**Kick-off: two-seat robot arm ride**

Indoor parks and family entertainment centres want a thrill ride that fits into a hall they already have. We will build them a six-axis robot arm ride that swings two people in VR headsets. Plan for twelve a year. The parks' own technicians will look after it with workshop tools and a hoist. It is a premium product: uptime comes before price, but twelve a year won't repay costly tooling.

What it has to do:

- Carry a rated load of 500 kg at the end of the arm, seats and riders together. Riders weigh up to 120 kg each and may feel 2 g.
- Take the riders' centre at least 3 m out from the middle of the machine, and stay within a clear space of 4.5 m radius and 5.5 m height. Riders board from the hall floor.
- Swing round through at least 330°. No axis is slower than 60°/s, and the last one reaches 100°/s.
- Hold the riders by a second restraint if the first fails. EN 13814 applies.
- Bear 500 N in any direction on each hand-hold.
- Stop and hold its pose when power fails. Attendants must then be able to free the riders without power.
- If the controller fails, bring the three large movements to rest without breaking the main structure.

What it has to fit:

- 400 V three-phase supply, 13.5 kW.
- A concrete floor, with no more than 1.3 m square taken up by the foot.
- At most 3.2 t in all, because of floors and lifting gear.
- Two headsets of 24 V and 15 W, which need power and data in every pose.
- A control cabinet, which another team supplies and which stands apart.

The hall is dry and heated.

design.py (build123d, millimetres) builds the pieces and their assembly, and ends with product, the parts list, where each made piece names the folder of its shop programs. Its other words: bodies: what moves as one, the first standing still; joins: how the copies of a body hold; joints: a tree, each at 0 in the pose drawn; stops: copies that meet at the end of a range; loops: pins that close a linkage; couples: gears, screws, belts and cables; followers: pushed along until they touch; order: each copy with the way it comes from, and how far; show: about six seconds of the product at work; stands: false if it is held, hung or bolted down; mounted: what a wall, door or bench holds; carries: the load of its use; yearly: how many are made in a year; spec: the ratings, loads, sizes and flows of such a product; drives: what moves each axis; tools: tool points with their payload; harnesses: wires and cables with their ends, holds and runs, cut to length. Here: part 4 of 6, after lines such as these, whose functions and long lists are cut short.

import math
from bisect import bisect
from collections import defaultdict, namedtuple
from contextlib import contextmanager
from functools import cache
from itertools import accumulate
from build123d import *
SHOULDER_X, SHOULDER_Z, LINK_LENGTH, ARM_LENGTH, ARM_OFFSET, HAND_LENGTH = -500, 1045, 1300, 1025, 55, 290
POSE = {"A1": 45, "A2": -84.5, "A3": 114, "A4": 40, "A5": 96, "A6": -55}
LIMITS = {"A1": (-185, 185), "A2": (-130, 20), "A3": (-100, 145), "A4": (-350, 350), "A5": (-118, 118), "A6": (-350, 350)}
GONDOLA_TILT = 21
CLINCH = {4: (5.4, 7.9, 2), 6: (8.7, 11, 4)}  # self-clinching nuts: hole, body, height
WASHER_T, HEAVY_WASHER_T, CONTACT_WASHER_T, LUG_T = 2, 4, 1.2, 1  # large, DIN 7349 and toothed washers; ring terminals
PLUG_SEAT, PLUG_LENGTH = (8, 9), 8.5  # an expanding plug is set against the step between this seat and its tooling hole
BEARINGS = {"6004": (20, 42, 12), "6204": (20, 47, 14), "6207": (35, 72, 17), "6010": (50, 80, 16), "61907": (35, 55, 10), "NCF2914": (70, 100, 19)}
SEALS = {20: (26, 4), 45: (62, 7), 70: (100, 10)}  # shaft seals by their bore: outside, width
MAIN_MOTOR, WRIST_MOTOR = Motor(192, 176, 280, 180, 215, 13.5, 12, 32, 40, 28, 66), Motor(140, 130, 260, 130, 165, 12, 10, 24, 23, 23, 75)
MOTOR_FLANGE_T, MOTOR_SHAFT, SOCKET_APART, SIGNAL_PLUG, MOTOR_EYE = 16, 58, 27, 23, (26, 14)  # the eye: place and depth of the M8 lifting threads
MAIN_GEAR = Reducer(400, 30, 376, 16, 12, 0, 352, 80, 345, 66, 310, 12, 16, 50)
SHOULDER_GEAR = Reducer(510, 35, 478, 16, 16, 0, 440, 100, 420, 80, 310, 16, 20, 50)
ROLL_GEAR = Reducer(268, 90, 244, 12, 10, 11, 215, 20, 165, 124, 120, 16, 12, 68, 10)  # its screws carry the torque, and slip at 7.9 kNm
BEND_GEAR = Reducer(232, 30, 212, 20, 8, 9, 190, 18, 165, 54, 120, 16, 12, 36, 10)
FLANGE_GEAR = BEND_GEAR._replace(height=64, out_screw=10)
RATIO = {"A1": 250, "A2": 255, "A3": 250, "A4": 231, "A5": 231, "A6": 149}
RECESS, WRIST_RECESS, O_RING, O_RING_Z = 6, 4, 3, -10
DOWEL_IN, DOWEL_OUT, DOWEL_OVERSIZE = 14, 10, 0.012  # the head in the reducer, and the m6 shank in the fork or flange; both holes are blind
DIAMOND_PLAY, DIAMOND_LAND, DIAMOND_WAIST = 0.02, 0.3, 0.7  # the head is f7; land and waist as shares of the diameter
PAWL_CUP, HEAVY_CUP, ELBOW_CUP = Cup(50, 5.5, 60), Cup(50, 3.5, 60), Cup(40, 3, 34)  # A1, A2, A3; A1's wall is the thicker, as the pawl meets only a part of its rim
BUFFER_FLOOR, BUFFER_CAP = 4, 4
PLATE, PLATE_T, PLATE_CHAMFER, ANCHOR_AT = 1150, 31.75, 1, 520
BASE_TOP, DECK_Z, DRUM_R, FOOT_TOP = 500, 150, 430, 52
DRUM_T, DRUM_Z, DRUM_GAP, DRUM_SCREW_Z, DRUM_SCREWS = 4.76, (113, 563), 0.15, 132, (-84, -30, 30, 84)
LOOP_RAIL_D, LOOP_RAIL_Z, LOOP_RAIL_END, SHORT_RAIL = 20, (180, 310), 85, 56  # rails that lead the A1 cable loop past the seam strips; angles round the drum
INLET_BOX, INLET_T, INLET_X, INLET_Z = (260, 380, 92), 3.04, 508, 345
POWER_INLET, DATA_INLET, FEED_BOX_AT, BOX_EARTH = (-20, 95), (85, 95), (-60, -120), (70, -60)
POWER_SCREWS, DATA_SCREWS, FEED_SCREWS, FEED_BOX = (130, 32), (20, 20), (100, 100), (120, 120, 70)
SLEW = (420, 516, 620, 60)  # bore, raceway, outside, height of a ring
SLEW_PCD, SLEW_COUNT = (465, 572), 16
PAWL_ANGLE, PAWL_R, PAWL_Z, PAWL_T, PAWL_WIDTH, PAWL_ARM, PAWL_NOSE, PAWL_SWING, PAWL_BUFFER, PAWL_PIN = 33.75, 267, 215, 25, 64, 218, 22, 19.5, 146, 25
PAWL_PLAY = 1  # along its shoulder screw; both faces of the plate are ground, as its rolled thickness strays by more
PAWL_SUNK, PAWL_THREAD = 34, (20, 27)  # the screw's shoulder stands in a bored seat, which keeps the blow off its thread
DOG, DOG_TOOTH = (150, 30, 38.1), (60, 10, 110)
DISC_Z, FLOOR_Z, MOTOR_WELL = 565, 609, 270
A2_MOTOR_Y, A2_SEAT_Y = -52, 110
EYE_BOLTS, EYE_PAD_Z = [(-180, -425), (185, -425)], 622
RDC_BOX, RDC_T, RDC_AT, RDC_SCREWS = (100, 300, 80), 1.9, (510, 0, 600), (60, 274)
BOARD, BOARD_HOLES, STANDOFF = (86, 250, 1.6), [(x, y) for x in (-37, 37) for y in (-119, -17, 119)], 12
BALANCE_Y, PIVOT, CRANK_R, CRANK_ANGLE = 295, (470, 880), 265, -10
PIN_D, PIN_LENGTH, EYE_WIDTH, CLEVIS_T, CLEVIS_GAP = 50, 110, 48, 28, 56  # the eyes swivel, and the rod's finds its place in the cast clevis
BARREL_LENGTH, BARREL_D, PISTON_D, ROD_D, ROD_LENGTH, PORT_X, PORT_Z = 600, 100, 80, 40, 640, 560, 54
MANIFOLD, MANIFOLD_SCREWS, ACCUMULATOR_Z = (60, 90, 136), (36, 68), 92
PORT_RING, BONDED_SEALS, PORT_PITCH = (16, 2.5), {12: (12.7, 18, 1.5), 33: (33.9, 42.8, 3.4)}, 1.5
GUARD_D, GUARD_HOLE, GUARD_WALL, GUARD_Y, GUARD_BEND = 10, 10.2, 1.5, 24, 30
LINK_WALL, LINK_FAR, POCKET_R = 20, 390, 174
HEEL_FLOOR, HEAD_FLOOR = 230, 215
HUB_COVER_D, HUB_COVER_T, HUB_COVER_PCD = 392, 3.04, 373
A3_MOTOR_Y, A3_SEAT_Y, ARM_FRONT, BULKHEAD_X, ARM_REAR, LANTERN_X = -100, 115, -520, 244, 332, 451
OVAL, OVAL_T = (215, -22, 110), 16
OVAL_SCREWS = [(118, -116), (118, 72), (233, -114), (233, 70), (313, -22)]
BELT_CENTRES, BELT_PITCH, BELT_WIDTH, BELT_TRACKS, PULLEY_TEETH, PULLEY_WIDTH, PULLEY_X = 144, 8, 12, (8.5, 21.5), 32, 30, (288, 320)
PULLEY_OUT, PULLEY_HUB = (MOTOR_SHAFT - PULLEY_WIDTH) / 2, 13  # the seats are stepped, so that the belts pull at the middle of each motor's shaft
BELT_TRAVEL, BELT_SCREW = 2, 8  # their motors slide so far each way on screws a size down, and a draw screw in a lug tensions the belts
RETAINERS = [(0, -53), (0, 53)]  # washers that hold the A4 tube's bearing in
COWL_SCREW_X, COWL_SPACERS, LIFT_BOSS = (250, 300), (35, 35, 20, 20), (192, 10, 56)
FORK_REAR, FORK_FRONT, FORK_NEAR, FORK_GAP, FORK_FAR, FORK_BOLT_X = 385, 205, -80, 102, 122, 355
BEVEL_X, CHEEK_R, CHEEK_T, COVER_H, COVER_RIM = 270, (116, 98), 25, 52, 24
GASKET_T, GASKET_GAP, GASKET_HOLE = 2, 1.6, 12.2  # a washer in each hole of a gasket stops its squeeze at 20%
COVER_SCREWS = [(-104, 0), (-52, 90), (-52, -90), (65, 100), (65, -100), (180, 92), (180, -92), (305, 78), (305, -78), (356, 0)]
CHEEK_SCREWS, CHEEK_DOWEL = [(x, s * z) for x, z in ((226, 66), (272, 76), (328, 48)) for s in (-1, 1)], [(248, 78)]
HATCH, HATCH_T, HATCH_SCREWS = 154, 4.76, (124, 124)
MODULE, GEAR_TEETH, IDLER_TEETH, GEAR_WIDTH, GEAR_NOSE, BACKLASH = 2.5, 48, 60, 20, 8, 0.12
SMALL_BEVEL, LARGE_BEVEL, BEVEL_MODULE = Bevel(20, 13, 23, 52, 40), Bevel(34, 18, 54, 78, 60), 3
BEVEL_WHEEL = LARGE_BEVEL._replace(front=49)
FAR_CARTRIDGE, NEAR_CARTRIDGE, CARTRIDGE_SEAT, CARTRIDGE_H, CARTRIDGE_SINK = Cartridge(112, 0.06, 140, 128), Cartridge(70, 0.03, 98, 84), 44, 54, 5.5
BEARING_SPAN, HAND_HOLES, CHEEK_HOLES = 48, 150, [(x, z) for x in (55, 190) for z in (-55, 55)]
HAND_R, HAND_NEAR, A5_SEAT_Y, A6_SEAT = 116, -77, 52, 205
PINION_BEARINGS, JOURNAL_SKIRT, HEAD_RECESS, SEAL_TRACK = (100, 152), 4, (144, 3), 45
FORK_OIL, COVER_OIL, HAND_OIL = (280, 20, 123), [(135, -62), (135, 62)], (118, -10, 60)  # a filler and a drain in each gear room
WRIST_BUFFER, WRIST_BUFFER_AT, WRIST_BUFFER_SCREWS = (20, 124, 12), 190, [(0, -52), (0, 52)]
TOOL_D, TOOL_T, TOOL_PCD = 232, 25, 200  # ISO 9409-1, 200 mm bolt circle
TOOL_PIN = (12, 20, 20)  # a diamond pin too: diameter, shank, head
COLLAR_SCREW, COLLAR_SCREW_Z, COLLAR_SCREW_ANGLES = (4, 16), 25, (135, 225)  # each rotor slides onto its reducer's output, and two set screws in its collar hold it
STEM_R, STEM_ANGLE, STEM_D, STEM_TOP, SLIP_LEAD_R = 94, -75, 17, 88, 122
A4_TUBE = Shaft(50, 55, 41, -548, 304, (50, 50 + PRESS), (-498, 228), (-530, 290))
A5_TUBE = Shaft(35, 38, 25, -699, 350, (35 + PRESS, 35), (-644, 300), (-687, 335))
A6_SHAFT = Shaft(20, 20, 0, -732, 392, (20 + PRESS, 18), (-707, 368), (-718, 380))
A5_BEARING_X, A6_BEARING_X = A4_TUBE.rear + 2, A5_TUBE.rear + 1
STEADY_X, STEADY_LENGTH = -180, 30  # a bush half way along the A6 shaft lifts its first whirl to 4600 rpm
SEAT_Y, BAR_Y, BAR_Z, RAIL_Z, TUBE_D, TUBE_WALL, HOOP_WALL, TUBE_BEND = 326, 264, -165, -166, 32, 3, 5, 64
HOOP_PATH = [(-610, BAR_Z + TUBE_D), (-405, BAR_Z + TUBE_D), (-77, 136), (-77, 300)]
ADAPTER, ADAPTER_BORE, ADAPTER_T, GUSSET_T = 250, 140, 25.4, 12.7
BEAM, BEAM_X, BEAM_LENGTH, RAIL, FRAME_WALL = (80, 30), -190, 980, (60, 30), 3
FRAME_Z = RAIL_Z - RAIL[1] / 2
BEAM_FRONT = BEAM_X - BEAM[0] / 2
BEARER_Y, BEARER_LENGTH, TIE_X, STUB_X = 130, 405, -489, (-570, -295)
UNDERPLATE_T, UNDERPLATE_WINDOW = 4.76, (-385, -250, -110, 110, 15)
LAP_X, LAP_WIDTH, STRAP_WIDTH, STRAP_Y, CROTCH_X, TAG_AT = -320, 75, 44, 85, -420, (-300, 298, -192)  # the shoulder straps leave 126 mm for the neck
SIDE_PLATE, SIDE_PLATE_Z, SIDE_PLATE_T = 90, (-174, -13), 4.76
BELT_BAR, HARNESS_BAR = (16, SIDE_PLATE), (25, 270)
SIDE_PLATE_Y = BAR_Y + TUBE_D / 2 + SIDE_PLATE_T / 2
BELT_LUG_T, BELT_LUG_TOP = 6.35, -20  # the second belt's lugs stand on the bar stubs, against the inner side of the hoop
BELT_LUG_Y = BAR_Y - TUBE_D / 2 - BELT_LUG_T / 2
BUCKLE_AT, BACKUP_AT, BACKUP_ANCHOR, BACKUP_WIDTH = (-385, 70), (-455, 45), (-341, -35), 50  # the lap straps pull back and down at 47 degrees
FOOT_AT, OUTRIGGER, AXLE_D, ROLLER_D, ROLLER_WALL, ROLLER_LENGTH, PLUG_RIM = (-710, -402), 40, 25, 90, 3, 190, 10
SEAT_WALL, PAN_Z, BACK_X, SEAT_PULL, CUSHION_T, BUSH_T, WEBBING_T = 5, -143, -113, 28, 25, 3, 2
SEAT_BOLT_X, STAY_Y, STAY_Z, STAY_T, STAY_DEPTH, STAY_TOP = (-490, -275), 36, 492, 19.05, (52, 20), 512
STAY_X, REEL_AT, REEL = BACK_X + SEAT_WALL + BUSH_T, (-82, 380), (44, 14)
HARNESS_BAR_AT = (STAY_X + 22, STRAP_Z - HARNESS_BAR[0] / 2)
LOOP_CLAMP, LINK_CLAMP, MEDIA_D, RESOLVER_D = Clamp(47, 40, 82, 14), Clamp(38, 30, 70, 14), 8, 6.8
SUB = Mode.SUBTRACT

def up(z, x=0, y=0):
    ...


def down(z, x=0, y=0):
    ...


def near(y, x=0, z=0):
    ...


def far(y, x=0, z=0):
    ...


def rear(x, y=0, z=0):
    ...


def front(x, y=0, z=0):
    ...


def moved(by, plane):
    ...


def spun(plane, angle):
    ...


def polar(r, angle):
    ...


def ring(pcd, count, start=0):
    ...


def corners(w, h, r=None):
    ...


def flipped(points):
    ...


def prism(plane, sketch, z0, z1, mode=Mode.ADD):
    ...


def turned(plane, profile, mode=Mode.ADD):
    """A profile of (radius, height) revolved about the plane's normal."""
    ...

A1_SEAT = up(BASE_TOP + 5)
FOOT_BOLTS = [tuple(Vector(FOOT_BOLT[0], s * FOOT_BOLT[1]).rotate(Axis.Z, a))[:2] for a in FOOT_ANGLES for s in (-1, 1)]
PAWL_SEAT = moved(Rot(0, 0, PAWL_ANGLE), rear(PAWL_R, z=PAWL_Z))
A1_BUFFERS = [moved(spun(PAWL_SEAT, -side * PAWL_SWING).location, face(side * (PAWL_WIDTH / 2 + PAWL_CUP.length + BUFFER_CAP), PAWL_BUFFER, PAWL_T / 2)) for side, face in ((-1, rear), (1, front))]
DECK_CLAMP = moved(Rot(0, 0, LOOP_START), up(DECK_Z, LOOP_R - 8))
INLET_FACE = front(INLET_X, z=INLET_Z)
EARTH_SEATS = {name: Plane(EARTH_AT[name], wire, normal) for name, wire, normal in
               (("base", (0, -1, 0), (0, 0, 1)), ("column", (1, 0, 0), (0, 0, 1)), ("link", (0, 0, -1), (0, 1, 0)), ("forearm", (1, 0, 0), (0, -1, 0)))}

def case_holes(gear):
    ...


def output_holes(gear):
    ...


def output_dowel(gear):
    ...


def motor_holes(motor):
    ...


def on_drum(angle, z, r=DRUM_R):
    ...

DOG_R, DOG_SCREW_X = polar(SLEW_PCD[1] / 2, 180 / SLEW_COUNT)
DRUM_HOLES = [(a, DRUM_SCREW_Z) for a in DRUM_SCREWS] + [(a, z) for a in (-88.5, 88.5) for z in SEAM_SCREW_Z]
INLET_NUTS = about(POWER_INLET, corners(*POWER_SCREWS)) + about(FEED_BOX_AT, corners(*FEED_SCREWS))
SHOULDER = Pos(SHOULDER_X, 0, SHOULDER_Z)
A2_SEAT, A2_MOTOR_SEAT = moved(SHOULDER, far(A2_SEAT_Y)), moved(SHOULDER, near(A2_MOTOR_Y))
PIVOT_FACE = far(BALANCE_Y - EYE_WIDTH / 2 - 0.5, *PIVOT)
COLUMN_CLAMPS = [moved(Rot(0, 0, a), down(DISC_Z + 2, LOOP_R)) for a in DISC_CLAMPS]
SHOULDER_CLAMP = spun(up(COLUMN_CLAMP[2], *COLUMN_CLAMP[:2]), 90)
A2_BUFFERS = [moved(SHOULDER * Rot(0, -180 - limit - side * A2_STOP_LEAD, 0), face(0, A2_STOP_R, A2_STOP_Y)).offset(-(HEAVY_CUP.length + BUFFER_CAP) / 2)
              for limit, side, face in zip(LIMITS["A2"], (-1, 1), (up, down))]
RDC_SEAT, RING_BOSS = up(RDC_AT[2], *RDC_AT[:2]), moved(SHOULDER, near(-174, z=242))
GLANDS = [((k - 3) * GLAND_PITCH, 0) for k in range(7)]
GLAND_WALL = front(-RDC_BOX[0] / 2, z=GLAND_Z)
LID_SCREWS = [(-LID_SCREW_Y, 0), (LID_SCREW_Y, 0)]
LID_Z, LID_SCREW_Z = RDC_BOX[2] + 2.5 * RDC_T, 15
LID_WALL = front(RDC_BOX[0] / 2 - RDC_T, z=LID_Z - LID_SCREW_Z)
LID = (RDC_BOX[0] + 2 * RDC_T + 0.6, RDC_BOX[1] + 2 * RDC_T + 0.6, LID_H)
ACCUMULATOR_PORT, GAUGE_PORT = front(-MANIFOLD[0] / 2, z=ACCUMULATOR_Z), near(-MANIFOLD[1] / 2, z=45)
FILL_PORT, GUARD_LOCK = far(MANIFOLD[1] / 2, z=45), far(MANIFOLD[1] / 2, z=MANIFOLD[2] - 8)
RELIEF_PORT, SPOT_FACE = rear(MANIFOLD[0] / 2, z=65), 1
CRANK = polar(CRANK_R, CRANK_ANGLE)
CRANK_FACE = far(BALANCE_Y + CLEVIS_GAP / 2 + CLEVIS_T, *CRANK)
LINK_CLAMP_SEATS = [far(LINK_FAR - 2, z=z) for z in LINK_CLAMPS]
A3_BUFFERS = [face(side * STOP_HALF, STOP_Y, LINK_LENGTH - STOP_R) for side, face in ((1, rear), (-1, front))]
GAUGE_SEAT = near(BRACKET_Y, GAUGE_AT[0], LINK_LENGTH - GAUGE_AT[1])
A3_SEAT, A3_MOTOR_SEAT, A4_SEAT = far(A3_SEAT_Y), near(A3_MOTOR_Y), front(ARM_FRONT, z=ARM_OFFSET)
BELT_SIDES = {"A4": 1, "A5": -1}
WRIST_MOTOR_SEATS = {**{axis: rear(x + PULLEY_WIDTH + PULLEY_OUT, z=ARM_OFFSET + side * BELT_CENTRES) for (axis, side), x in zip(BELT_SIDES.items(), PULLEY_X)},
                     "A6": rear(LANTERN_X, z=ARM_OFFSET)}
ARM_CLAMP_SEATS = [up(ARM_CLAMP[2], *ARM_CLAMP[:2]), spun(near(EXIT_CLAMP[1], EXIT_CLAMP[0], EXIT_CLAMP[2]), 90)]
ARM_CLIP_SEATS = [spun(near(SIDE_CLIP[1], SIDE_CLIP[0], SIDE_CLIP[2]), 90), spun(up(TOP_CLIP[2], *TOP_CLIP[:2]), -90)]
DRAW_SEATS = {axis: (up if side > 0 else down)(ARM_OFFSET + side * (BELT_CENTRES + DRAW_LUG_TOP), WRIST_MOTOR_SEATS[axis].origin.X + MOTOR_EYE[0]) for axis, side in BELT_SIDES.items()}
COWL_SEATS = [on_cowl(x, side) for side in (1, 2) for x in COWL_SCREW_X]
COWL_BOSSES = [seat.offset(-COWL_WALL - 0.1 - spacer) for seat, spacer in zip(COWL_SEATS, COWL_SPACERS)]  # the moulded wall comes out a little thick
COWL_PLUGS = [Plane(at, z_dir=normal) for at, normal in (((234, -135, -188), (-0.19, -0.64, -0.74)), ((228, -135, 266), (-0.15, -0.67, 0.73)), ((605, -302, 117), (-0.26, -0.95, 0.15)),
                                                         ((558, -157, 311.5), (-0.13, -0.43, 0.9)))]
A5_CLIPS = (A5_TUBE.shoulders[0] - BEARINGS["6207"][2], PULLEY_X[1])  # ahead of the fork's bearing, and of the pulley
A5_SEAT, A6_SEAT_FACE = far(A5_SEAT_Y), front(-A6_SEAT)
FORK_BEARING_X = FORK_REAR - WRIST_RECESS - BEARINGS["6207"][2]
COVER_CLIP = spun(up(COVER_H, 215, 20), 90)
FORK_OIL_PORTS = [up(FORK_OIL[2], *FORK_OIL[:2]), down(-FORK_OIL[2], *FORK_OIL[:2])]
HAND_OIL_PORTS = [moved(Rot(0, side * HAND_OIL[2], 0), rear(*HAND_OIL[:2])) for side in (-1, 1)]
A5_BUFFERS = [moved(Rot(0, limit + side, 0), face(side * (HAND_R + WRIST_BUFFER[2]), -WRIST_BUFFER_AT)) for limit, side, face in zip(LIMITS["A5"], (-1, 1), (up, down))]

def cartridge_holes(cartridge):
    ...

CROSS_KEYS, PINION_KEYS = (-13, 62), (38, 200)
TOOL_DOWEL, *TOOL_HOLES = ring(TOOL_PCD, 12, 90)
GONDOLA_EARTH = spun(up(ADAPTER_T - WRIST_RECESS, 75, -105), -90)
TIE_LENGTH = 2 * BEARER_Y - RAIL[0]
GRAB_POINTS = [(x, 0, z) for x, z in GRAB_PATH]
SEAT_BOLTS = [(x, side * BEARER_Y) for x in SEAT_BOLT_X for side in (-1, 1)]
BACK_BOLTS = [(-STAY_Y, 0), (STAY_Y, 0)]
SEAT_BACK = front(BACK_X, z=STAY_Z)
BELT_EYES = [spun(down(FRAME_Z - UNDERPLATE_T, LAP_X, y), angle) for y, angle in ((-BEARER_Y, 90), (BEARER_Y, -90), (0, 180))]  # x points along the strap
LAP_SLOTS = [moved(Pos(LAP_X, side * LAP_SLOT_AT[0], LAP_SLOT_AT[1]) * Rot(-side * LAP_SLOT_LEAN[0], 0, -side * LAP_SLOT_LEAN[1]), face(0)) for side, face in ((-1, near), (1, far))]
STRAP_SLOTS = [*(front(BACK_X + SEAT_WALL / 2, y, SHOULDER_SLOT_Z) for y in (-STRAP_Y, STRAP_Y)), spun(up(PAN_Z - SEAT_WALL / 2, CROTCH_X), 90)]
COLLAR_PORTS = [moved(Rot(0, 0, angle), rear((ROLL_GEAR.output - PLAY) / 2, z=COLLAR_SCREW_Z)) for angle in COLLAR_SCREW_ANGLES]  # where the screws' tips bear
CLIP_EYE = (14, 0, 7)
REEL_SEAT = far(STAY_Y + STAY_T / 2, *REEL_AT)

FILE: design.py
def diamond_pin(d, shank, head):
    """The shank stands on z = 0, and the head's lands look along y."""
    r, foot, top = (d - DIAMOND_PLAY) / 2, (d + DOWEL_OVERSIZE) / 2, shank + head
    with BuildPart() as pin:
        turned(up(0), [(0, 0), (foot - 0.8, 0), (foot, 0.8), (foot, shank), (r, shank), (r, top - 2), (r - 1, top), (0, top)])
        for side in (-1, 1):
            flats = [(side * x, y) for x, y in ((DIAMOND_WAIST * d / 2, 0), (DIAMOND_LAND * d / 2, r - 0.2), (DIAMOND_LAND * d / 2, r + 1), (r + 1, r + 1))]
            prism(up(0), flats + flipped(flats[:0:-1]), shank, top, SUB)
    return pin.part


# ======== Frames of the links, as they stand
ROOT = Pos(0, 0, PLATE_T)
BASE = ROOT * Rot(0, 0, POSE["A1"])
LINK = ROOT * SHOULDER * Rot(0, -90 - POSE["A2"], 0)
ARM = LINK * Pos(0, 0, LINK_LENGTH) * Rot(0, 90 - POSE["A3"], 0)
WRIST = ARM * Pos(-ARM_LENGTH, 0, ARM_OFFSET) * Rot(POSE["A4"], 0, 0)
HAND = WRIST * Rot(0, POSE["A5"], 0)
FLANGE = HAND * Pos(-HAND_LENGTH, 0, 0) * Rot(POSE["A6"], 0, 0)
CAR = FLANGE * Rot(0, -GONDOLA_TILT, 0)
REAR_EYE, ROD_EYE = moved(ROOT, far(BALANCE_Y, *PIVOT)), moved(LINK, far(BALANCE_Y, *CRANK))
PULL = (ROD_EYE.origin - REAR_EYE.origin).normalized()
BARREL, ROD = (Plane(eye.origin, PULL, Vector(0, 1, 0).cross(PULL)).location for eye in (REAR_EYE, ROD_EYE))
AXES = {"A1": moved(ROOT, down(DISC_Z)), "A2": moved(LINK, near(A2_SEAT_Y)), "A3": moved(ARM, near(A3_SEAT_Y)), "A4": moved(WRIST, rear(FORK_REAR)),
        "A5": moved(WRIST, far(0)), "A6": moved(HAND, rear(-A6_SEAT))}
LINKS = ["base", "column", "link", "forearm", "wrist", "hand", "gondola"]

# ======== Assembly: every copy's place, body, joins and step
# Cap screws are 12.9 and button screws 10.9; all but the earth screws, which have spring washers, and those in lock nuts are set with thread locker.
# The reducers' faces are degreased, and carry their torque by friction. Pulleys and bevel gears are warmed and slid on.
# The wrist's metal faces, and the heads of the screws that pass through its walls, close on flange sealant. Its four gear rooms are filled a third full of ISO VG 150 gear oil.
PLACES, BODIES, JOINS, COUPLES, STEPS, MOTORS = defaultdict(list), defaultdict(list, {name: [] for name in LINKS}), [], [], [[]], {}


def xyz(vector):
    return [round(v, 5) for v in vector]


def hinge(name, on, plane, moves=None, **words):
    return {"name": name, "type": "hinge", "on": on, "moves": moves or name, "at": xyz(plane.origin), "axis": xyz(plane.z_dir), **words}


JOINTS = [hinge(axis, on, AXES[axis], moves, range=[limit - POSE[axis] for limit in LIMITS[axis]]) for axis, on, moves in zip(AXES, LINKS, LINKS[1:])]


def place(piece, on, plane):
    PLACES[piece].append(plane.location)
    BODIES[on].append(f"{piece}-{len(PLACES[piece])}")
    return BODIES[on][-1]


def step(copies, way, travel, then=()):
    """then: the further moves that lead out of the machine."""
    STEPS[-1].append({"put": copies, **({"path": [xyz(move) for move in (way * travel, *then)]} if then else {"from": xyz(way), "travel": travel})})


def put(piece, on, plane, travel=60, way=None, then=(), **joins):
    """One copy, which comes from its own +z side unless a way is given; joins as press=[copies]."""
    copy = place(piece, on, plane)
    step([copy], plane.z_dir if way is None else way, travel, then)
    JOINS.extend([copy, other, how] for how, others in joins.items() for other in others)
    return copy


def put_all(piece, on, plane, points, travel=40, then=(), press=None):
    copies = [place(piece, on, Plane(plane.location * Pos(x, y))) for x, y in points]
    step(copies, plane.z_dir, travel, then)
    JOINS.extend([copy, press, "press"] for copy in copies if press)
    return copies


def screws(on, plane, points, m, length, kind="Cap", then=()):
    put_all(f"{kind} screw M{m}x{length}", on, plane, points, length + 2, then)


@contextmanager
def group(name, way, travel, then=()):
    """What is put inside is built aside, and then goes on as one."""
    STEPS.append([])
    yield
    steps = STEPS.pop()
    STEPS[-1].append({"group": name, "steps": steps})
    step(["@" + name], way, travel, then)


def keyed_like(plane, other):
    return Plane(plane.origin, other.x_dir, plane.z_dir)


def turned_over(plane):
    return Plane(plane.origin, plane.x_dir, -plane.z_dir)


def couple(follows, drive, between, ratio=None, **words):
    COUPLES.append({"follows": follows, "drive": drive, "between": between, **({"ratio": ratio} if ratio else {}), **words})


def fit_bearing(size, plane, housing, shaft, way=None, travel=60):
    """Gives the outer and the inner ring."""
    rings = [place(f"Bearing {size} outer ring", housing, plane), place(f"Bearing {size} inner ring", shaft, plane)]
    step(rings, plane.z_dir if way is None else way, travel)
    return rings


def fit_key(on, shaft, plane, d, z, then=()):
    return put("Key" if d <= 20 else "Low key", on, Plane(plane.location * Pos(d / 2, 0, z)), 8, plane.x_dir, then, press=[shaft])


def retain(on, face, then=(), lift=6):
    """A large washer and its screw, which keep a gear or a bearing in its place."""
    put("Large washer", on, face, lift, then=then)
    screws(on, face.offset(WASHER_T), [(0, 0)], 8, 16, "Button", then)


def fit_earth(name, on, seat, then=()):
    """The seat is masked and scraped bright. Toothed spring washers on both sides of the lug bite into it, and lock the screw."""
    for z in (0, CONTACT_WASHER_T + LUG_T):
        put("Contact washer", on, seat.offset(z), 10, then=then)
    EARTHS[name] = put("Earth screw", on, seat.offset(2 * CONTACT_WASHER_T + LUG_T), 14, then=then), seat.offset(CONTACT_WASHER_T)


def fit_buffer(size, on, seat):
    """Gives its cap."""
    piece, cap = {PAWL_CUP: ("Pawl buffer", "Pawl cap"), HEAVY_CUP: ("Heavy buffer", "Heavy cap"), ELBOW_CUP: ("Stop buffer", "Buffer cap")}[size]
    cup = put(piece, on, seat, 10)
    screws(on, seat.offset(BUFFER_FLOOR), [(0, 0)], 8, 16, "Button", [seat.z_dir * size.length])
    return put(cap, on, seat.offset(size.length), 14, press=[cup])


def fit_dowel(on, face, gear, holder):
    put_all("Reducer dowel", on, face.offset(-DOWEL_OUT), output_dowel(gear), press=holder)


def pressed(*pairs):
    JOINS.extend([a, b, "press"] for a, b in pairs)


def fit_reducer(axis, name, gear, seat, output, key, bodies, screw, sense=1):
    """The unit goes onto its seat with its O-ring. bodies: those of case, output and input. Gives these three copies."""
    with group(f"{axis} reducer", seat.z_dir, 330):
        parts = [place(f"{name} reducer case", bodies[0], seat), place(f"{name} reducer output", bodies[1], keyed_like(seat, output)),
                 place(f"{axis} reducer input", bodies[2], keyed_like(seat, key))]
        step(parts, seat.z_dir, 0)
        put(f"O-ring {gear.spigot}", bodies[0], seat.offset(O_RING_Z), 220, -seat.z_dir)
    screws(bodies[0], seat.offset(gear.flange - gear.sunk), case_holes(gear), gear.screw, screw)
    couple(bodies[2], axis, [parts[2], parts[LINKS.index(bodies[1]) > LINKS.index(bodies[0])]], sense * RATIO[axis], unit=True)
    return parts


def place_motor(axis, on, seat, key=None):
    size = "Main" if axis < "A4" else "Wrist"
    MOTORS[axis] = [place(f"{size} motor housing", on, seat), place(f"{size} motor rotor", f"{axis} rotor", keyed_like(seat, key or seat))]
    step([*MOTORS[axis], place(f"{size} motor brake", on, seat), place(f"{size} motor resolver", on, seat)], seat.z_dir, 450)
    JOINTS.append(hinge(f"{axis} rotor", "wrist" if axis == "A6" else on, seat))  # the A6 rotor's turn is counted from the wrist, which A4 rolls round it
    return MOTORS[axis][1]


def bolt_motor(on, seat, motor):
    screws(on, seat.offset(MOTOR_FLANGE_T), motor_holes(motor), motor.screw, 35)


def fit_clamp(size, on, seat):
    clamp = put(f"Conduit clamp {size.d}", on, seat, 20)
    screws(on, seat.offset(size.foot), ring(size.screws, 2), 6, size.foot + 11)
    return {"by": clamp, "at": xyz(seat.offset(size.height).origin), "along": xyz(seat.y_dir)}


def fit_clip(on, seat):
    clip = put("Cable clip", on, seat, 20)
    screws(on, seat.offset(2), [(0, 0)], 6, 12, "Button")
    return {"by": clip, "at": xyz(seat.from_local_coords(CLIP_EYE)), "along": xyz(seat.y_dir)}


def fit_slip_ring(name, stator, rotor, bodies, reducer):
    parts = [place(f"{name} stator", bodies[0], stator), place(f"{name} rotor", bodies[1], rotor)]
    step(parts, stator.z_dir, 50)
    pressed((parts[0], reducer[0]))  # by its two spring pins
    for port in COLLAR_PORTS:
        put("Collar set screw", bodies[1], moved(rotor.location, port).offset(COLLAR_SCREW[1]), 40)


# ---- Base and A1
UP, HOLDS, EARTHS = Vector(0, 0, 1), {}, {}
MOTOR_SEATS = {"A1": moved(ROOT, spun(A1_SEAT.offset(MAIN_GEAR.height), -90)), "A2": moved(ROOT, spun(A2_MOTOR_SEAT, -90)), "A3": moved(ARM, A3_MOTOR_SEAT),
               **{axis: moved(ARM, spun(seat, 180)) for axis, seat in WRIST_MOTOR_SEATS.items()}}
put("Foundation plate", "base", Plane(BASE))
put("Base", "base", Plane(BASE))
put_all("Foot bolt", "base", moved(BASE, up(FOOT_TOP)), FOOT_BOLTS, 90)
HOLDS["deck"] = fit_clamp(LOOP_CLAMP, "base", moved(BASE, DECK_CLAMP))
fit_earth("base", "base", moved(BASE, EARTH_SEATS["base"]))
step([place("Slewing ring inner", "base", moved(BASE, up(BASE_TOP))), place("Slewing ring outer", "column", moved(ROOT, up(BASE_TOP)))], UP, 100)
screws("base", moved(BASE, up(BASE_TOP + SLEW[3] - 17)), ring(SLEW_PCD[0], SLEW_COUNT), 16, 70)
fit_reducer("A1", "A1", MAIN_GEAR, moved(BASE, A1_SEAT), Plane(ROOT), MOTOR_SEATS["A1"], ("base", "column", "A1 rotor"), 50)
put("A1 shim", "column", moved(ROOT, A1_SEAT.offset(MAIN_GEAR.height)))
with group("turntable", UP, 150):
    put("Column", "column", Plane(ROOT))
    HOLDS["disc 1"], HOLDS["disc 2"] = (fit_clamp(LOOP_CLAMP, "column", moved(ROOT, seat)) for seat in COLUMN_CLAMPS)
screws("column", moved(ROOT, up(FLOOR_Z)), output_holes(MAIN_GEAR), 16, 60)
DOG_SEAT = moved(ROOT * Rot(0, 0, PAWL_ANGLE + 180), spun(rear(DOG_R, z=DISC_Z - SLEW[3]), 180))
dog = put("Stop dog", "column", DOG_SEAT, 400)
for x, y in ring(SLEW_PCD[1], SLEW_COUNT):
    more = DOG[1] * (math.dist((x, y), polar(DOG_R, PAWL_ANGLE + 180)) < DOG[0] / 2)
    screws("column", moved(ROOT, down(DISC_Z - SLEW[3] - more, x, y)), [(0, 0)], 16, 80 + more, then=[UP * -30, Vector(x, y) * 2])
PAWL = moved(BASE, spun(PAWL_SEAT, -PAWL_SWING))
caps = [fit_buffer(PAWL_CUP, "base", moved(BASE, seat)) for seat in A1_BUFFERS]
pawl = put("Stop pawl", "A1 pawl", PAWL.offset(PAWL_PLAY / 2))
put("Pawl screw", "base", PAWL.offset(-PAWL_SUNK), 90)
JOINTS.append(hinge("A1 pawl", "base", PAWL, range=[0, 2 * PAWL_SWING]))
STOPS = [{"joint": "A1 pawl", "at": at, "between": [pawl, cap]} for at, cap in zip((2 * PAWL_SWING, 0), caps)]
FOLLOWERS = [{"joint": "A1 pawl", "between": [pawl, dog], "pushed": True}]
place_motor("A1", "column", MOTOR_SEATS["A1"])
bolt_motor("column", MOTOR_SEATS["A1"], MAIN_MOTOR)
put_all("Eye bolt", "column", moved(ROOT, up(EYE_PAD_Z)), EYE_BOLTS)
HOLDS["shoulder"] = fit_clamp(LINK_CLAMP, "column", moved(ROOT, SHOULDER_CLAMP))
fit_earth("column", "column", moved(ROOT, EARTH_SEATS["column"]))

# ---- Resolver box
RDC = moved(ROOT, RDC_SEAT).location
with group("resolver box", Vector(1, 0, 0), 150):
    box = put("Resolver box", "column", Plane(RDC))
    put_all("Standoff", "column", Plane(RDC), BOARD_HOLES, press=box)
    put_all("Clinch nut M4", "column", moved(RDC, LID_WALL), LID_SCREWS, 10, press=box)
    put_all("Cable gland", "column", moved(RDC, GLAND_WALL), GLANDS)
    put_all("Gland nut", "column", moved(RDC, turned_over(GLAND_WALL).offset(RDC_T)), GLANDS, 10)
screws("column", moved(RDC, up(RDC_T)), corners(*RDC_SCREWS), 6, 12, "Button")

# ---- A2 and the link arm
fit_reducer("A2", "Shoulder", SHOULDER_GEAR, moved(ROOT, A2_SEAT), Plane(LINK), MOTOR_SEATS["A2"], ("column", "link", "A2 rotor"), 60)
place_motor("A2", "column", MOTOR_SEATS["A2"])
bolt_motor("column", MOTOR_SEATS["A2"], MAIN_MOTOR)
for seat in A2_BUFFERS:
    fit_buffer(HEAVY_CUP, "column", moved(ROOT, seat))
put("Link arm", "link", Plane(LINK), 300, Vector(0, 1, 0))
screws("link", moved(LINK, far(HEEL_FLOOR)), output_holes(SHOULDER_GEAR), 20, 70)
for seat in A3_BUFFERS:
    fit_buffer(ELBOW_CUP, "link", moved(LINK, seat))
put("Gauge screw", "link", moved(LINK, GAUGE_SEAT), 20)
HOLDS["link 1"], HOLDS["link 2"] = (fit_clamp(LINK_CLAMP, "link", moved(LINK, seat)) for seat in LINK_CLAMP_SEATS)
fit_earth("link", "link", moved(LINK, EARTH_SEATS["link"]))

# ---- Counterbalance
BLOCK = BARREL * Pos(PORT_X, 0, PORT_Z)
with group("counterbalance", Plane(BARREL).z_dir, 400):
    step([place("Cylinder barrel", "barrel", Plane(BARREL)), place("Cylinder rod", "rod", Plane(ROD))], UP, 0)
    put("Port O-ring", "barrel", Plane(BLOCK).offset(0.4 * PORT_RING[1]))
    put("Manifold", "barrel", Plane(BLOCK), 200)
    screws("barrel", moved(BLOCK, up(MANIFOLD[2] - 26)), corners(*MANIFOLD_SCREWS), 10, 130)
    for piece, port, m in (("Accumulator", ACCUMULATOR_PORT, 33), ("Pressure gauge", GAUGE_PORT, 12), ("Fill valve", FILL_PORT, 12), ("Bursting plug", RELIEF_PORT, 12)):
        put(f"Bonded seal M{m}", "barrel", moved(BLOCK, port).offset(-SPOT_FACE), 20)
        put(piece, "barrel", moved(BLOCK, port).offset(BONDED_SEALS[m][2] - SPOT_FACE), 600 if m > 12 else 60)
    put("Guard tube", "barrel", Plane(BARREL * Pos(0, (GUARD_D - GUARD_HOLE) / 2, 0)), 250)
    put("Set screw", "barrel", moved(BLOCK, GUARD_LOCK).offset(GUARD_Y - GUARD_HOLE / 2 + GUARD_D + 12 - MANIFOLD[1] / 2), 20)
for on, face in (("column", moved(ROOT, PIVOT_FACE.offset(EYE_WIDTH + 1))), ("link", moved(LINK, CRANK_FACE))):
    put("Pivot pin", on, face, 120)
    screws(on, face.offset(10), [(0, 0)], 12, 140)
JOINTS += [hinge("barrel", "column", REAR_EYE), {**hinge("rod", "barrel", moved(ROD, rear(0))), "type": "slide", "range": [-8, 429]}]

# ---- A3 and the forearm
with group("elbow", Vector(0, -1, 0), 200):
    put("Forearm", "forearm", Plane(ARM))
    fit_reducer("A3", "Main", MAIN_GEAR, moved(ARM, A3_SEAT), Plane(LINK), MOTOR_SEATS["A3"], ("forearm", "link", "A3 rotor"), 50, -1)
    HOLDS["arm"], HOLDS["exit"] = (fit_clamp(LINK_CLAMP, "forearm", moved(ARM, seat)) for seat in ARM_CLAMP_SEATS)
screws("link", moved(LINK, far(HEAD_FLOOR, z=LINK_LENGTH)), output_holes(MAIN_GEAR), 16, 60)
for z in (0, LINK_LENGTH):
    put("Hub cover", "link", moved(LINK, far(LINK_FAR, z=z)))
    screws("link", moved(LINK, far(LINK_FAR + HUB_COVER_T, z=z)), ring(HUB_COVER_PCD, 6), 6, 12, "Button")
place_motor("A3", "forearm", MOTOR_SEATS["A3"])
bolt_motor("forearm", MOTOR_SEATS["A3"], MAIN_MOTOR)
HOLDS["side clip"], HOLDS["top clip"] = (fit_clip("forearm", moved(ARM, seat)) for seat in ARM_CLIP_SEATS)
fit_earth("forearm", "forearm", moved(ARM, EARTH_SEATS["forearm"]))

# ---- A4, the fork and the three shafts
OUTER, INNER = moved(ARM, rear(0, z=ARM_OFFSET)), moved(WRIST, rear(ARM_LENGTH))
BACK = OUTER.z_dir
A4_RING = [moved(ARM, spun(A4_SEAT.offset(ROLL_GEAR.flange), -90)), moved(WRIST, spun(front(ARM_LENGTH + ARM_FRONT - ROLL_GEAR.flange), -90))]
roll = fit_reducer("A4", "A4", ROLL_GEAR, moved(ARM, A4_SEAT), INNER, OUTER, ("forearm", "wrist", "A4 shaft"), 100)
fit_slip_ring("Slip ring", *A4_RING, ("forearm", "wrist"), roll)
APEX = moved(WRIST, rear(BEVEL_X))
with group("fork", -BACK, 1000):
    fork = put("Wrist fork", "wrist", Plane(WRIST))
    fit_dowel("wrist", moved(WRIST, rear(FORK_REAR - WRIST_RECESS)), ROLL_GEAR, fork)
    fit_dowel("wrist", moved(WRIST, near(FORK_GAP + WRIST_RECESS)), BEND_GEAR, fork)
    put("Shaft seal 45", "wrist", moved(WRIST, front(FORK_BEARING_X)), way=BACK, press=[fork])
    with group("A5 shaft", BACK, 100):
        middle = put("A5 tube", "A5 shaft", INNER)
        put("Steady bush", "A5 shaft", INNER.offset(STEADY_X), 560, glue=[middle])
        put("Shaft seal 20", "A5 shaft", turned_over(INNER.offset(A5_TUBE.front + 20 + SEALS[20][1])), 30, press=[middle])
        put("Needle bearing HK2020", "A5 shaft", INNER.offset(A5_TUBE.front), 30, -BACK, press=[middle])
        pressed(*zip(fit_bearing("6207", moved(WRIST, rear(FORK_BEARING_X)), "wrist", "A5 shaft", -BACK), (fork, middle)))
        put("Shaft circlip", "A5 shaft", turned_over(INNER.offset(A5_CLIPS[0])), snap=[middle])
screws("wrist", moved(WRIST, front(FORK_BOLT_X)), output_holes(ROLL_GEAR), ROLL_GEAR.out_screw, 45)
put("Bevel spacer", "A5 shaft", APEX, 180, -BACK, press=[middle])
fit_key("A5 shaft", middle, INNER, A5_TUBE.d, A5_TUBE.keys[0], [BACK * -500])
put("Large bevel pinion", "A5 shaft", APEX, 160, -BACK, press=[middle])
with group("A4 shaft", BACK, 1000):
    tube = put("A4 tube", "A4 shaft", OUTER)
    rings = fit_bearing("6010", OUTER.offset(BULKHEAD_X - BEARINGS["6010"][2]), "forearm", "A4 shaft")
    pressed((rings[0], "Forearm-1"), (rings[1], tube))
    for z in A4_TUBE.keys:
        fit_key("A4 shaft", tube, OUTER, A4_TUBE.d, z)
    put("A4 pulley", "A4 shaft", OUTER.offset(PULLEY_X[0]), press=[tube])
    pressed((fit_bearing("61907", OUTER.offset(A5_BEARING_X), "A4 shaft", "A5 shaft")[0], "A4 pulley-1"))
for y, z in RETAINERS:
    retain("forearm", Plane(OUTER.location * Pos(y, z, BULKHEAD_X)), [OUTER.y_dir * (math.copysign(BELT_CENTRES, z) - z), BACK * 300], 1.5)
put("Shaft circlip", "A5 shaft", turned_over(INNER.offset(A5_CLIPS[1])), 150, BACK, snap=[middle])
fit_key("A5 shaft", middle, INNER, A5_TUBE.d, A5_TUBE.keys[1], [BACK * 150])
put("A5 pulley", "A5 shaft", INNER.offset(PULLEY_X[1]), 150, press=[middle])
with group("A6 shaft", -BACK, 1500):
    shaft = put("A6 shaft", "A6 rotor", INNER)
    fit_key("A6 rotor", shaft, INNER, A6_SHAFT.d, A6_SHAFT.keys[0])
    put("Drive bevel gear", "A6 rotor", APEX, way=-BACK, press=[shaft])
    retain("A6 rotor", turned_over(APEX.offset(SMALL_BEVEL.front)))
    put("Thrust bearing", "A5 shaft", turned_over(INNER.offset(A5_TUBE.front)), 1150, BACK)
pressed((fit_bearing("6004", INNER.offset(A6_BEARING_X), "A5 shaft", "A6 rotor", travel=150)[0], "A5 pulley-1"))
fit_key("A6 rotor", shaft, INNER, A6_SHAFT.seats[1], A6_SHAFT.keys[1], [BACK * 150])
put("Shaft coupling", "A6 rotor", INNER.offset(A6_BEARING_X + BEARINGS["6004"][2]), 150, press=[shaft])
for (axis, side), x in zip(BELT_SIDES.items(), PULLEY_X):
    seat = MOTOR_SEATS[axis]
    belts = [place("Toothed belt", "forearm", moved(ARM, spun(rear(x + track, z=ARM_OFFSET + side * BELT_CENTRES / 2), 90))) for track in BELT_TRACKS]
    STEPS[-1] += [{"put": [belt], "in_place": "wound"} for belt in belts]  # the endless belts are slipped over their pulley through the A6 motor's opening
    with group(f"{axis} motor", BACK, 150):
        rotor = place_motor(axis, "forearm", seat)
        wheel = put("Motor pulley", f"{axis} rotor", turned_over(seat.offset(-PULLEY_OUT)), 80, -BACK, press=[rotor])
    put_all("Heavy washer", "forearm", seat.offset(MOTOR_FLANGE_T), motor_holes(WRIST_MOTOR), 300)
    screws("forearm", seat.offset(MOTOR_FLANGE_T + HEAVY_WASHER_T), motor_holes(WRIST_MOTOR), BELT_SCREW, 40)
    screws("forearm", moved(ARM, DRAW_SEATS[axis]), [(0, 0)], 8, 35, "Button")
    JOINTS.append(hinge(f"{axis} shaft", "forearm" if side > 0 else "wrist", OUTER))  # the A5 belt follows A4's roll as well
    for belt in belts:
        couple(f"{axis} rotor", f"{axis} shaft", [wheel, f"{axis} pulley-1"], belt=belt)
pressed((place_motor("A6", "forearm", MOTOR_SEATS["A6"], INNER), "Shaft coupling-1"))  # both hubs clamp
bolt_motor("forearm", MOTOR_SEATS["A6"], WRIST_MOTOR)
put("Belt cover", "forearm", MOTOR_SEATS["A3"], 30)
screws("forearm", MOTOR_SEATS["A3"].offset(OVAL_T - 6), OVAL_SCREWS, 6, 20)
seat = moved(WRIST, front(FORK_FRONT))
put("Hatch gasket", "wrist", seat, 350)
put_all("Gasket stop", "wrist", seat, corners(*HATCH_SCREWS), 10)
put("Gear hatch", "wrist", seat.offset(GASKET_GAP), 350)
screws("wrist", seat.offset(GASKET_GAP + HATCH_T), corners(*HATCH_SCREWS), 6, 16)
for seat, port in zip(A5_BUFFERS, FORK_OIL_PORTS):
    put("Wrist buffer", "wrist", moved(WRIST, seat))
    screws("wrist", moved(WRIST, seat.offset(WRIST_BUFFER[2])), WRIST_BUFFER_SCREWS, 6, 20, "Button")
    put("Oil plug", "wrist", moved(WRIST, port))


# ---- A5 and A6
def fit_cross_shaft(name, plane, piece, size, gear, bevel):
    """A cartridge with a shaft in two bearings and a bevel gear on its inner end; it comes out as one. Gives shaft and gear."""
    with group(f"{name} cartridge", plane.z_dir, 120):
        cartridge = put(piece, "wrist", plane)
        with group(name, -plane.z_dir, 90):
            cross = put("Cross shaft", name, plane)
            for z, way in ((0, -plane.z_dir), (BEARING_SPAN - 12, plane.z_dir)):
                outer, inner = fit_bearing("6004", plane.offset(z), "wrist", name, way)
                pressed((outer, cartridge), (inner, cross))
            for z in CROSS_KEYS:
                fit_key(name, cross, plane, 20, z)
            wheel = put(gear, name, plane.offset(-bevel.back), 50, -plane.z_dir, press=[cross])
            retain(name, turned_over(plane.offset(bevel.front - bevel.back)))
    screws("wrist", plane.offset(CARTRIDGE_H - CARTRIDGE_SINK), cartridge_holes(size), 5, 12)
    JOINTS.append(hinge(name, "wrist", plane))
    return cross, wheel

def fit_train(axis, face, housing, shafts):
    """Two spur gears and their idler on one side of the fork; face: the plane of the inner bearings' ends on the A5 axis."""
    places = ("cross shaft", BEVEL_X), ("end gear", 0)
    first, last = (put("Spur gear", f"{axis} {name}", Plane(face.location * Pos(x, 0, BEARING_SPAN)), press=[shaft]) for (name, x), shaft in zip(places, shafts))
    for name, x in places:
        retain(f"{axis} {name}", Plane(face.location * Pos(x, 0, BEARING_SPAN + GEAR_NOSE + GEAR_WIDTH)))
    middle = Plane(face.location * Pos(BEVEL_X / 2, 0, 44))
    pin = put("Idler pin", "wrist", middle, press=[housing])
    with group(f"{axis} idler", face.z_dir, 60):
        idler = put("Idler gear", f"{axis} idler", spun(middle.offset(12), 180 / IDLER_TEETH))
        outer, inner = fit_bearing("6204", middle.offset(18), f"{axis} idler", "wrist")
    pressed((outer, idler), (inner, pin))
    retain("wrist", middle.offset(18 + BEARINGS["6204"][2]))
    JOINTS.append(hinge(f"{axis} idler", "wrist", middle))
    couple(f"{axis} idler", f"{axis} end gear", [idler, last], -GEAR_TEETH / IDLER_TEETH)
    couple(f"{axis} cross shaft", f"{axis} idler", [first, idler], -IDLER_TEETH / GEAR_TEETH)


FAR_TRAIN, NEAR_TRAIN, TOOL = moved(WRIST, far(LARGE_BEVEL.back)), moved(WRIST, near(-SMALL_BEVEL.back)), moved(FLANGE, front(0))
CARTRIDGE, PINION = moved(WRIST, far(LARGE_BEVEL.back, BEVEL_X)), moved(HAND, spun(front(0), -POSE["A5"]))
A6_RING = [moved(HAND, A6_SEAT_FACE.offset(FLANGE_GEAR.flange)), spun(TOOL.offset(A6_SEAT + FLANGE_GEAR.flange - HAND_LENGTH), STEM_ANGLE)]
far_shaft, far_wheel = fit_cross_shaft("A5 cross shaft", CARTRIDGE, "Bevel cartridge", FAR_CARTRIDGE, "Large bevel wheel", BEVEL_WHEEL)
with group("hand", NEAR_TRAIN.z_dir, 300):
    housing = put("Swing housing", "hand", Plane(HAND))
    put_all("Sealing plug", "hand", moved(HAND, near(HAND_NEAR + PLUG_SEAT[1])), ring(HAND_HOLES, 6), 15, press=housing)
    with group("A6 pinion", PINION.z_dir, 200):
        pinion_shaft = put("Pinion shaft", "A6 pinion", PINION)
        for z, way in zip(PINION_BEARINGS, (-PINION.z_dir, PINION.z_dir)):
            rings = fit_bearing("6004", PINION.offset(z), "hand", "A6 pinion", way, 100)
            pressed((rings[0], housing), (rings[1], pinion_shaft))
        put("Pinion spacer", "A6 pinion", PINION, 90, -PINION.z_dir)
        for z in PINION_KEYS:
            fit_key("A6 pinion", pinion_shaft, PINION, 20, z)
    put("Bore circlip", "hand", PINION.offset(PINION_BEARINGS[1] + BEARINGS["6004"][2]), snap=[housing])
    for port in HAND_OIL_PORTS:
        put("Oil plug", "hand", moved(HAND, port))
    pinion = put("Small bevel gear", "A6 pinion", PINION, 35, -PINION.z_dir, [FAR_TRAIN.z_dir * 100], press=[pinion_shaft])
    retain("A6 pinion", turned_over(PINION.offset(SMALL_BEVEL.front)), [FAR_TRAIN.z_dir * 100])  # with an angled key
    spin = fit_reducer("A6", "A6", FLANGE_GEAR, moved(HAND, A6_SEAT_FACE), TOOL, PINION, ("hand", "gondola", "A6 pinion"), 35, -1)
    fit_slip_ring("A6 slip ring", *A6_RING, ("hand", "gondola"), spin)
    bend = fit_reducer("A5", "A5", BEND_GEAR, moved(HAND, A5_SEAT), FAR_TRAIN, FAR_TRAIN, ("hand", "wrist", "A5 end gear"), 35, -1)
    fit_key("A5 end gear", bend[2], FAR_TRAIN, 20, CROSS_KEYS[1])
    pressed((fit_bearing("NCF2914", moved(HAND, near(HAND_NEAR + SEALS[70][1] + BEARINGS["NCF2914"][2])), "hand", "wrist")[0], housing))
    put("Shaft seal 70", "hand", moved(HAND, far(HAND_NEAR)), way=NEAR_TRAIN.z_dir, press=[housing])
screws("wrist", moved(WRIST, far(FORK_FAR - HEAD_RECESS[1])), output_holes(BEND_GEAR), BEND_GEAR.out_screw, 35)
put("Cheek dowel", "wrist", moved(WRIST, near(FORK_NEAR + 12, *CHEEK_DOWEL[0])), press=[fork])
cheek = put("Wrist cheek", "wrist", Plane(WRIST), 100, NEAR_TRAIN.z_dir)
put_all("Sealing plug", "wrist", moved(WRIST, near(FORK_NEAR - CHEEK_T + PLUG_SEAT[1])), CHEEK_HOLES, 15, press=cheek)
(near_shaft, near_wheel), (end_shaft, end_wheel) = (fit_cross_shaft(name, Plane(NEAR_TRAIN.location * Pos(x, 0)), "Journal cartridge", NEAR_CARTRIDGE, "Small bevel gear", SMALL_BEVEL)
                                                    for name, x in (("A6 cross shaft", BEVEL_X), ("A6 end gear", 0)))
screws("wrist", moved(WRIST, near(FORK_NEAR - CHEEK_T + 13)), CHEEK_SCREWS, 12, 30)
JOINTS += [hinge("A5 end gear", "wrist", FAR_TRAIN), hinge("A6 pinion", "hand", PINION)]
couple("A6 end gear", "A6 pinion", [end_wheel, pinion], -1)  # this gear follows A5 as well, which the controller adds at the A6 motor
fit_train("A5", FAR_TRAIN, fork, (far_shaft, bend[2]))
fit_train("A6", NEAR_TRAIN, cheek, (near_shaft, end_shaft))
couple("A5 shaft", "A5 cross shaft", ["Large bevel pinion-1", far_wheel], -1)
couple("A6 rotor", "A6 cross shaft", ["Drive bevel gear-1", near_wheel], -1)
COVER_SEATS = [moved(WRIST, far(FORK_FAR)), moved(WRIST, near(FORK_NEAR - CHEEK_T))]
for seat in COVER_SEATS:
    put("Cover gasket", "wrist", seat)
    put_all("Gasket stop", "wrist", seat, COVER_SCREWS, 10)
    put("Wrist cover", "wrist", seat.offset(GASKET_GAP))
    screws("wrist", seat.offset(GASKET_GAP + 24), COVER_SCREWS, 6, 35)
    put_all("Oil plug", "wrist", seat.offset(GASKET_GAP + COVER_H), COVER_OIL)
HOLDS["cover clip"] = fit_clip("wrist", moved(COVER_SEATS[0].offset(GASKET_GAP).location, COVER_CLIP))
with group("tool flange", TOOL.z_dir, 80):
    flange = put("Tool flange", "gondola", TOOL)
    fit_dowel("gondola", turned_over(TOOL.offset(WRIST_RECESS - TOOL_T)), FLANGE_GEAR, flange)
screws("gondola", TOOL.offset(-11), output_holes(FLANGE_GEAR), 10, 25)
put("Flange dowel", "gondola", Plane(TOOL.location * Pos(*TOOL_DOWEL, -TOOL_PIN[1]) * Rot(0, 0, 90)), press=[flange])

# ---- Gondola
SEATS, SIDES = [CAR * Pos(0, y, 0) for y in (-SEAT_Y, SEAT_Y)], ((-1, near), (1, far))
TOP, AHEAD, GRAB_BARS = Plane(CAR).z_dir, -Plane(CAR).x_dir, []
with group("gondola frame", TOOL.z_dir, 300):
    beam = put("Rear beam", "gondola", moved(CAR, far(-BEAM_LENGTH / 2, BEAM_X, RAIL_Z)))
    gussets = [put("Gusset", "gondola", moved(CAR, near(y)), 100, TOP, weld=[beam]) for y in (-ADAPTER / 2, ADAPTER / 2 + GUSSET_T)]
    put("Adapter", "gondola", TOOL, weld=gussets)
    for seat, gusset, (outside, _) in zip(SEATS, gussets, SIDES):
        bearers = [put("Bearer", "gondola", moved(seat, front(BEAM_FRONT, side * BEARER_Y, RAIL_Z)), weld=[beam]) for side, _ in SIDES]
        tie, anchor = (put(piece, "gondola", moved(seat, far(-TIE_LENGTH / 2, x, RAIL_Z)), 60, TOP, weld=bearers) for piece, x in (("Cross tie", TIE_X), ("Anchor tie", LAP_X)))
        for eye, tube in zip(BELT_EYES, (*bearers, anchor)):
            put("Anchor bush", "gondola", moved(seat, up(FRAME_Z, LAP_X, eye.origin.Y)), weld=[tube])
        outrigger = put("Outrigger", "gondola", Plane(seat * Pos(FOOT_AT[0], 0, FOOT_AT[1]) * Rot(0, 45, 0)), 60, -TOP, weld=[tie])
        put("Foot axle", "gondola", moved(seat, far(0, *FOOT_AT)), 260, weld=[outrigger])
        bars, rests = [], []
        for (side, face), bearer in zip(SIDES, bearers):
            stubs = [put("Bar stub", "gondola", moved(seat, spun(face(side * (BEARER_Y + RAIL[0] / 2), x, RAIL_Z), 90 + 90 * side)), 60, TOP, weld=[bearer]) for x in STUB_X]
            piece, ends = ("Grab bar", stubs) if side == outside else ("Inner grab bar", [*stubs, beam])
            bars.append(put(piece, "gondola", moved(seat, up(0, y=side * BAR_Y)), 20, Plane(CAR).y_dir * side, [TOP * 600], weld=ends))
            rests.append(stubs[-1])
        GRAB_BARS += bars
        hoop = put("Side hoop", "gondola", Plane(seat), weld=[*bars, gusset])
        for (side, _), rest in zip(SIDES, rests):  # before the side plates, which would cover their seams
            put("Belt lug", "gondola", moved(seat, near(side * BELT_LUG_Y + BELT_LUG_T / 2)), 60, TOP - Plane(CAR).y_dir * side, [TOP * 600], weld=[hoop, rest])
        for (side, _), bar in zip(SIDES, bars):
            with group(f"belt guide {len(PLACES['Side plate']) + 1}", Plane(CAR).y_dir * side, 20, [TOP * -300]):
                plate = put("Side plate", "gondola", moved(seat, near(side * SIDE_PLATE_Y + SIDE_PLATE_T / 2)))
                for z, way in zip(SIDE_PLATE_Z, (-1, 1)):  # these seams are dressed smooth
                    put("Belt bar", "gondola", moved(seat, rear(LAP_X, side * SIDE_PLATE_Y, z + way * BELT_BAR[0] / 2)), 20, TOP * way, weld=[plate])
            JOINS.extend([plate, tube, "weld"] for tube in (bar, hoop))
        stays = [put("Back stay", "gondola", moved(seat, near(side * STAY_Y)), way=TOP, weld=[hoop]) for side, _ in SIDES]
        put("Harness bar", "gondola", moved(seat, far(0, *HARNESS_BAR_AT)), 200, Plane(CAR).y_dir * outside, weld=stays)
screws("gondola", TOOL.offset(ADAPTER_T - WRIST_RECESS), TOOL_HOLES, 12, 40, then=[TOOL.y_dir * -700])
fit_earth("gondola", "gondola", moved(TOOL.location, GONDOLA_EARTH), [TOOL.z_dir * 20, TOOL.y_dir * -700])
put("Underplate", "gondola", moved(CAR, up(FRAME_Z - UNDERPLATE_T)), 40, -TOP, [AHEAD * -60, TOP * -300])
AXLES = [moved(seat, face(side * OUTRIGGER / 2, *FOOT_AT)) for seat in SEATS for side, face in SIDES]
for axle in AXLES:
    length, away = ROLLER_LENGTH + 2 * PLUG_RIM, [AHEAD * 200]
    put("Roller plug", "gondola", axle, length + 1, then=away)
    put("Foot roller", "gondola", axle.offset(PLUG_RIM), length + 1 - PLUG_RIM, then=away)
    put("Roller plug", "gondola", turned_over(axle.offset(length)), 30, axle.z_dir, away)
for axle in AXLES:
    put("Axle washer", "gondola", axle.offset(length), 10, then=away)
    screws("gondola", axle.offset(length + WASHER_T), [(0, 0)], 8, 16, "Button", away)
for k, seat in enumerate(SEATS):
    put("Outrigger plug", "gondola", turned_over(Plane(PLACES["Outrigger"][k]).offset(-28)), 20, press=[f"Outrigger-{k + 1}"])
    for n, (side, face) in enumerate(SIDES, 2 * k + 1):
        put("Bearer plug", "gondola", Plane(PLACES["Bearer"][n - 1]).offset(BEARER_LENGTH), 20, press=[f"Bearer-{n}"])
        put("Grip", "gondola", moved(seat * Pos(0, side * BAR_Y, 0), Plane(GRAB_POINTS[0], z_dir=Vector(GRAB_POINTS[0]) - Vector(GRAB_POINTS[1]))), 250, press=[GRAB_BARS[n - 1]])
        put("Hoop plug", "gondola", moved(seat, front(HOOP_PATH[0][0], side * BAR_Y, HOOP_PATH[0][1])), 20, then=[TOP * 500], press=[f"Side hoop-{k + 1}"])
    put_all("Seat bush", "gondola", moved(seat, up(FRAME_Z + RAIL[1])), SEAT_BOLTS)
    put_all("Seat bush", "gondola", moved(seat, SEAT_BACK.offset(-SEAT_WALL - BUSH_T)), BACK_BOLTS)
    shell = put("Seat shell", "gondola", Plane(seat), 600, TOP + AHEAD * 0.5)
    put_all("Seat sleeve", "gondola", moved(seat, up(PAN_Z)), SEAT_BOLTS)
    put_all("Back sleeve", "gondola", moved(seat, SEAT_BACK), BACK_BOLTS)
    for piece, slots, holder in (("Lap grommet", LAP_SLOTS, shell), ("Strap grommet", STRAP_SLOTS, shell), ("Strap grommet", [spun(down(FRAME_Z - UNDERPLATE_T / 2, CROTCH_X), 90)], "Underplate-1")):
        for slot in slots:
            put(piece, "gondola", moved(seat, slot), 15, press=[holder])
    for eye in BELT_EYES:
        put("Belt eye", "gondola", moved(seat, eye), 30)
    pad = put("Seat cushion", "gondola", moved(seat, up(PAN_Z)), 300, glue=[shell])
    put("Seat cushion", "gondola", moved(seat, up(PAN_Z + CUSHION_T)), 300, glue=[pad])
    pad = put("Back cushion", "gondola", moved(seat, front(BACK_X, z=235)), 300, glue=[shell])
    put("Lumbar pad", "gondola", moved(seat, front(BACK_X - CUSHION_T, z=65)), 300, glue=[pad])
    put_all("Large washer", "gondola", moved(seat, up(PAN_Z)), SEAT_BOLTS)
    screws("gondola", moved(seat, up(PAN_Z + WASHER_T)), SEAT_BOLTS, 8, 60, "Button")
    put_all("Large washer", "gondola", moved(seat, down(FRAME_Z - UNDERPLATE_T)), SEAT_BOLTS, 20)
    put_all("Lock nut", "gondola", moved(seat, down(FRAME_Z - UNDERPLATE_T - WASHER_T)), SEAT_BOLTS, 20)
    put_all("Large washer", "gondola", moved(seat, SEAT_BACK), BACK_BOLTS)
    screws("gondola", moved(seat, SEAT_BACK.offset(WASHER_T)), BACK_BOLTS, 8, 45, "Button")
    put_all("Lock nut", "gondola", moved(seat, rear(STAY_X + STAY_DEPTH[1], z=STAY_Z)), BACK_BOLTS, 20)
    STEPS[-1].append({"put": [place("Backup belt", "gondola", Plane(seat))], "in_place": "threaded"})
    for side, face in SIDES:
        anchor = moved(seat, face(side * BELT_LUG_Y, *BACKUP_ANCHOR))
        screws("gondola", anchor.offset(BELT_LUG_T / 2), [(0, 0)], 8, 20, "Button", [AHEAD * 200])
        put("Lock nut", "gondola", turned_over(anchor).offset(BELT_LUG_T / 2 + WEBBING_T), 13, then=[AHEAD * 200])
    STEPS[-1].append({"put": [place("Seat belt", "gondola", Plane(seat))], "in_place": "threaded"})
    for side, face in SIDES:
        tag = moved(seat, spun(face(side * TAG_AT[1], *TAG_AT[::2]), 90 + 90 * side))
        put("Pull tag", "gondola", tag, 10)
        screws("gondola", tag.offset(WEBBING_T), [(0, 0)], 4, 6, "Button")
    headset, reel = put("Headset", "gondola", Plane(seat), 300, AHEAD), place("Tether reel", "gondola", Plane(seat))
    STEPS[-1].append({"put": [reel], "in_place": "threaded"})
    JOINS.append([reel, headset, "tie"])
    screws("gondola", moved(seat, REEL_SEAT.offset(REEL[1])), [(0, 0)], 6, 20, "Button")

# ---- Connector box, drum, board, lid and cowl
INLETS = [moved(BASE * INLET_FACE.location, down(0, *at)) for at in (POWER_INLET, DATA_INLET, FEED_BOX_AT)]


def screw_drum(half, holes):
    for angle, z in holes:
        screws("base", moved(BASE, on_drum(half + angle, z, DRUM_R + DRUM_T)), [(0, 0)], 6, 16 if z == DRUM_SCREW_Z else 12, "Button")


def weld_rails(piece, drum, *starts):
    for z in LOOP_RAIL_Z:
        for angle in starts:
            put(piece, "base", moved(BASE, spun(up(z), angle)), 400, weld=[drum])


with group("rear drum", Plane(BASE).x_dir, 600):
    drum = put("Rear drum", "base", Plane(BASE))
    weld_rails("Short loop rail", drum, -LOOP_RAIL_END, LOOP_RAIL_END - SHORT_RAIL)
    box, inside = put("Connector box", "base", moved(BASE, INLET_FACE), 100, Plane(BASE).x_dir, weld=[drum]), moved(BASE, INLET_FACE).offset(INLET_T)
    for m, points in ((4, INLET_NUTS), (6, [BOX_EARTH])):
        put_all(f"Clinch nut M{m}", "base", inside, points, 10, press=box)
    fit_earth("box", "base", spun(Plane(inside.location * Pos(*BOX_EARTH, CLINCH[6][2])), 90))
    for piece, face, pattern, m, flange, length in zip(("Power inlet", "Data inlet", "Feed box"), INLETS, (POWER_SCREWS, DATA_SCREWS, FEED_SCREWS), (4, 3, 4), (5, 3, 5), (10, 6, 10)):
        put(piece, "base", face)
        screws("base", face.offset(flange), corners(*pattern), m, length)
screw_drum(0, DRUM_HOLES[:len(DRUM_SCREWS)])
for side in (-1, 1):
    put("Seam strip", "base", Plane(BASE * Rot(0, 0, 90 * side)), 450, -Plane(BASE).x_dir)
screw_drum(0, DRUM_HOLES[len(DRUM_SCREWS):])
with group("front drum", -Plane(BASE).x_dir, 600):
    weld_rails("Long loop rail", put("Front drum", "base", Plane(BASE * Rot(0, 0, 180))), 180 - LOOP_RAIL_END)
screw_drum(180, DRUM_HOLES)
put("Resolver board", "column", moved(RDC, up(STANDOFF)), 120)
screws("column", moved(RDC, up(STANDOFF + BOARD[2])), BOARD_HOLES, 3, 6)
put("Resolver lid", "column", moved(RDC, down(LID_Z)), 60, UP)
screws("column", moved(RDC, rear(LID[0] / 2, z=LID_Z - LID_SCREW_Z)), LID_SCREWS, 4, 8)
put("Cowl", "forearm", Plane(ARM), 600, BACK)
for seat in COWL_PLUGS:
    put("Cowl plug", "forearm", moved(ARM, seat), 20, press=["Cowl-1"])
for seat, boss, spacer in zip(COWL_SEATS, COWL_BOSSES, COWL_SPACERS):
    put(f"Cowl spacer {spacer}", "forearm", moved(ARM, boss), 130, moved(ARM, boss).x_dir, [moved(ARM, boss).z_dir * -18, Vector(0, 300, 0)])
    screws("forearm", moved(ARM, seat), [(0, 0)], 6, spacer + 15, "Button")
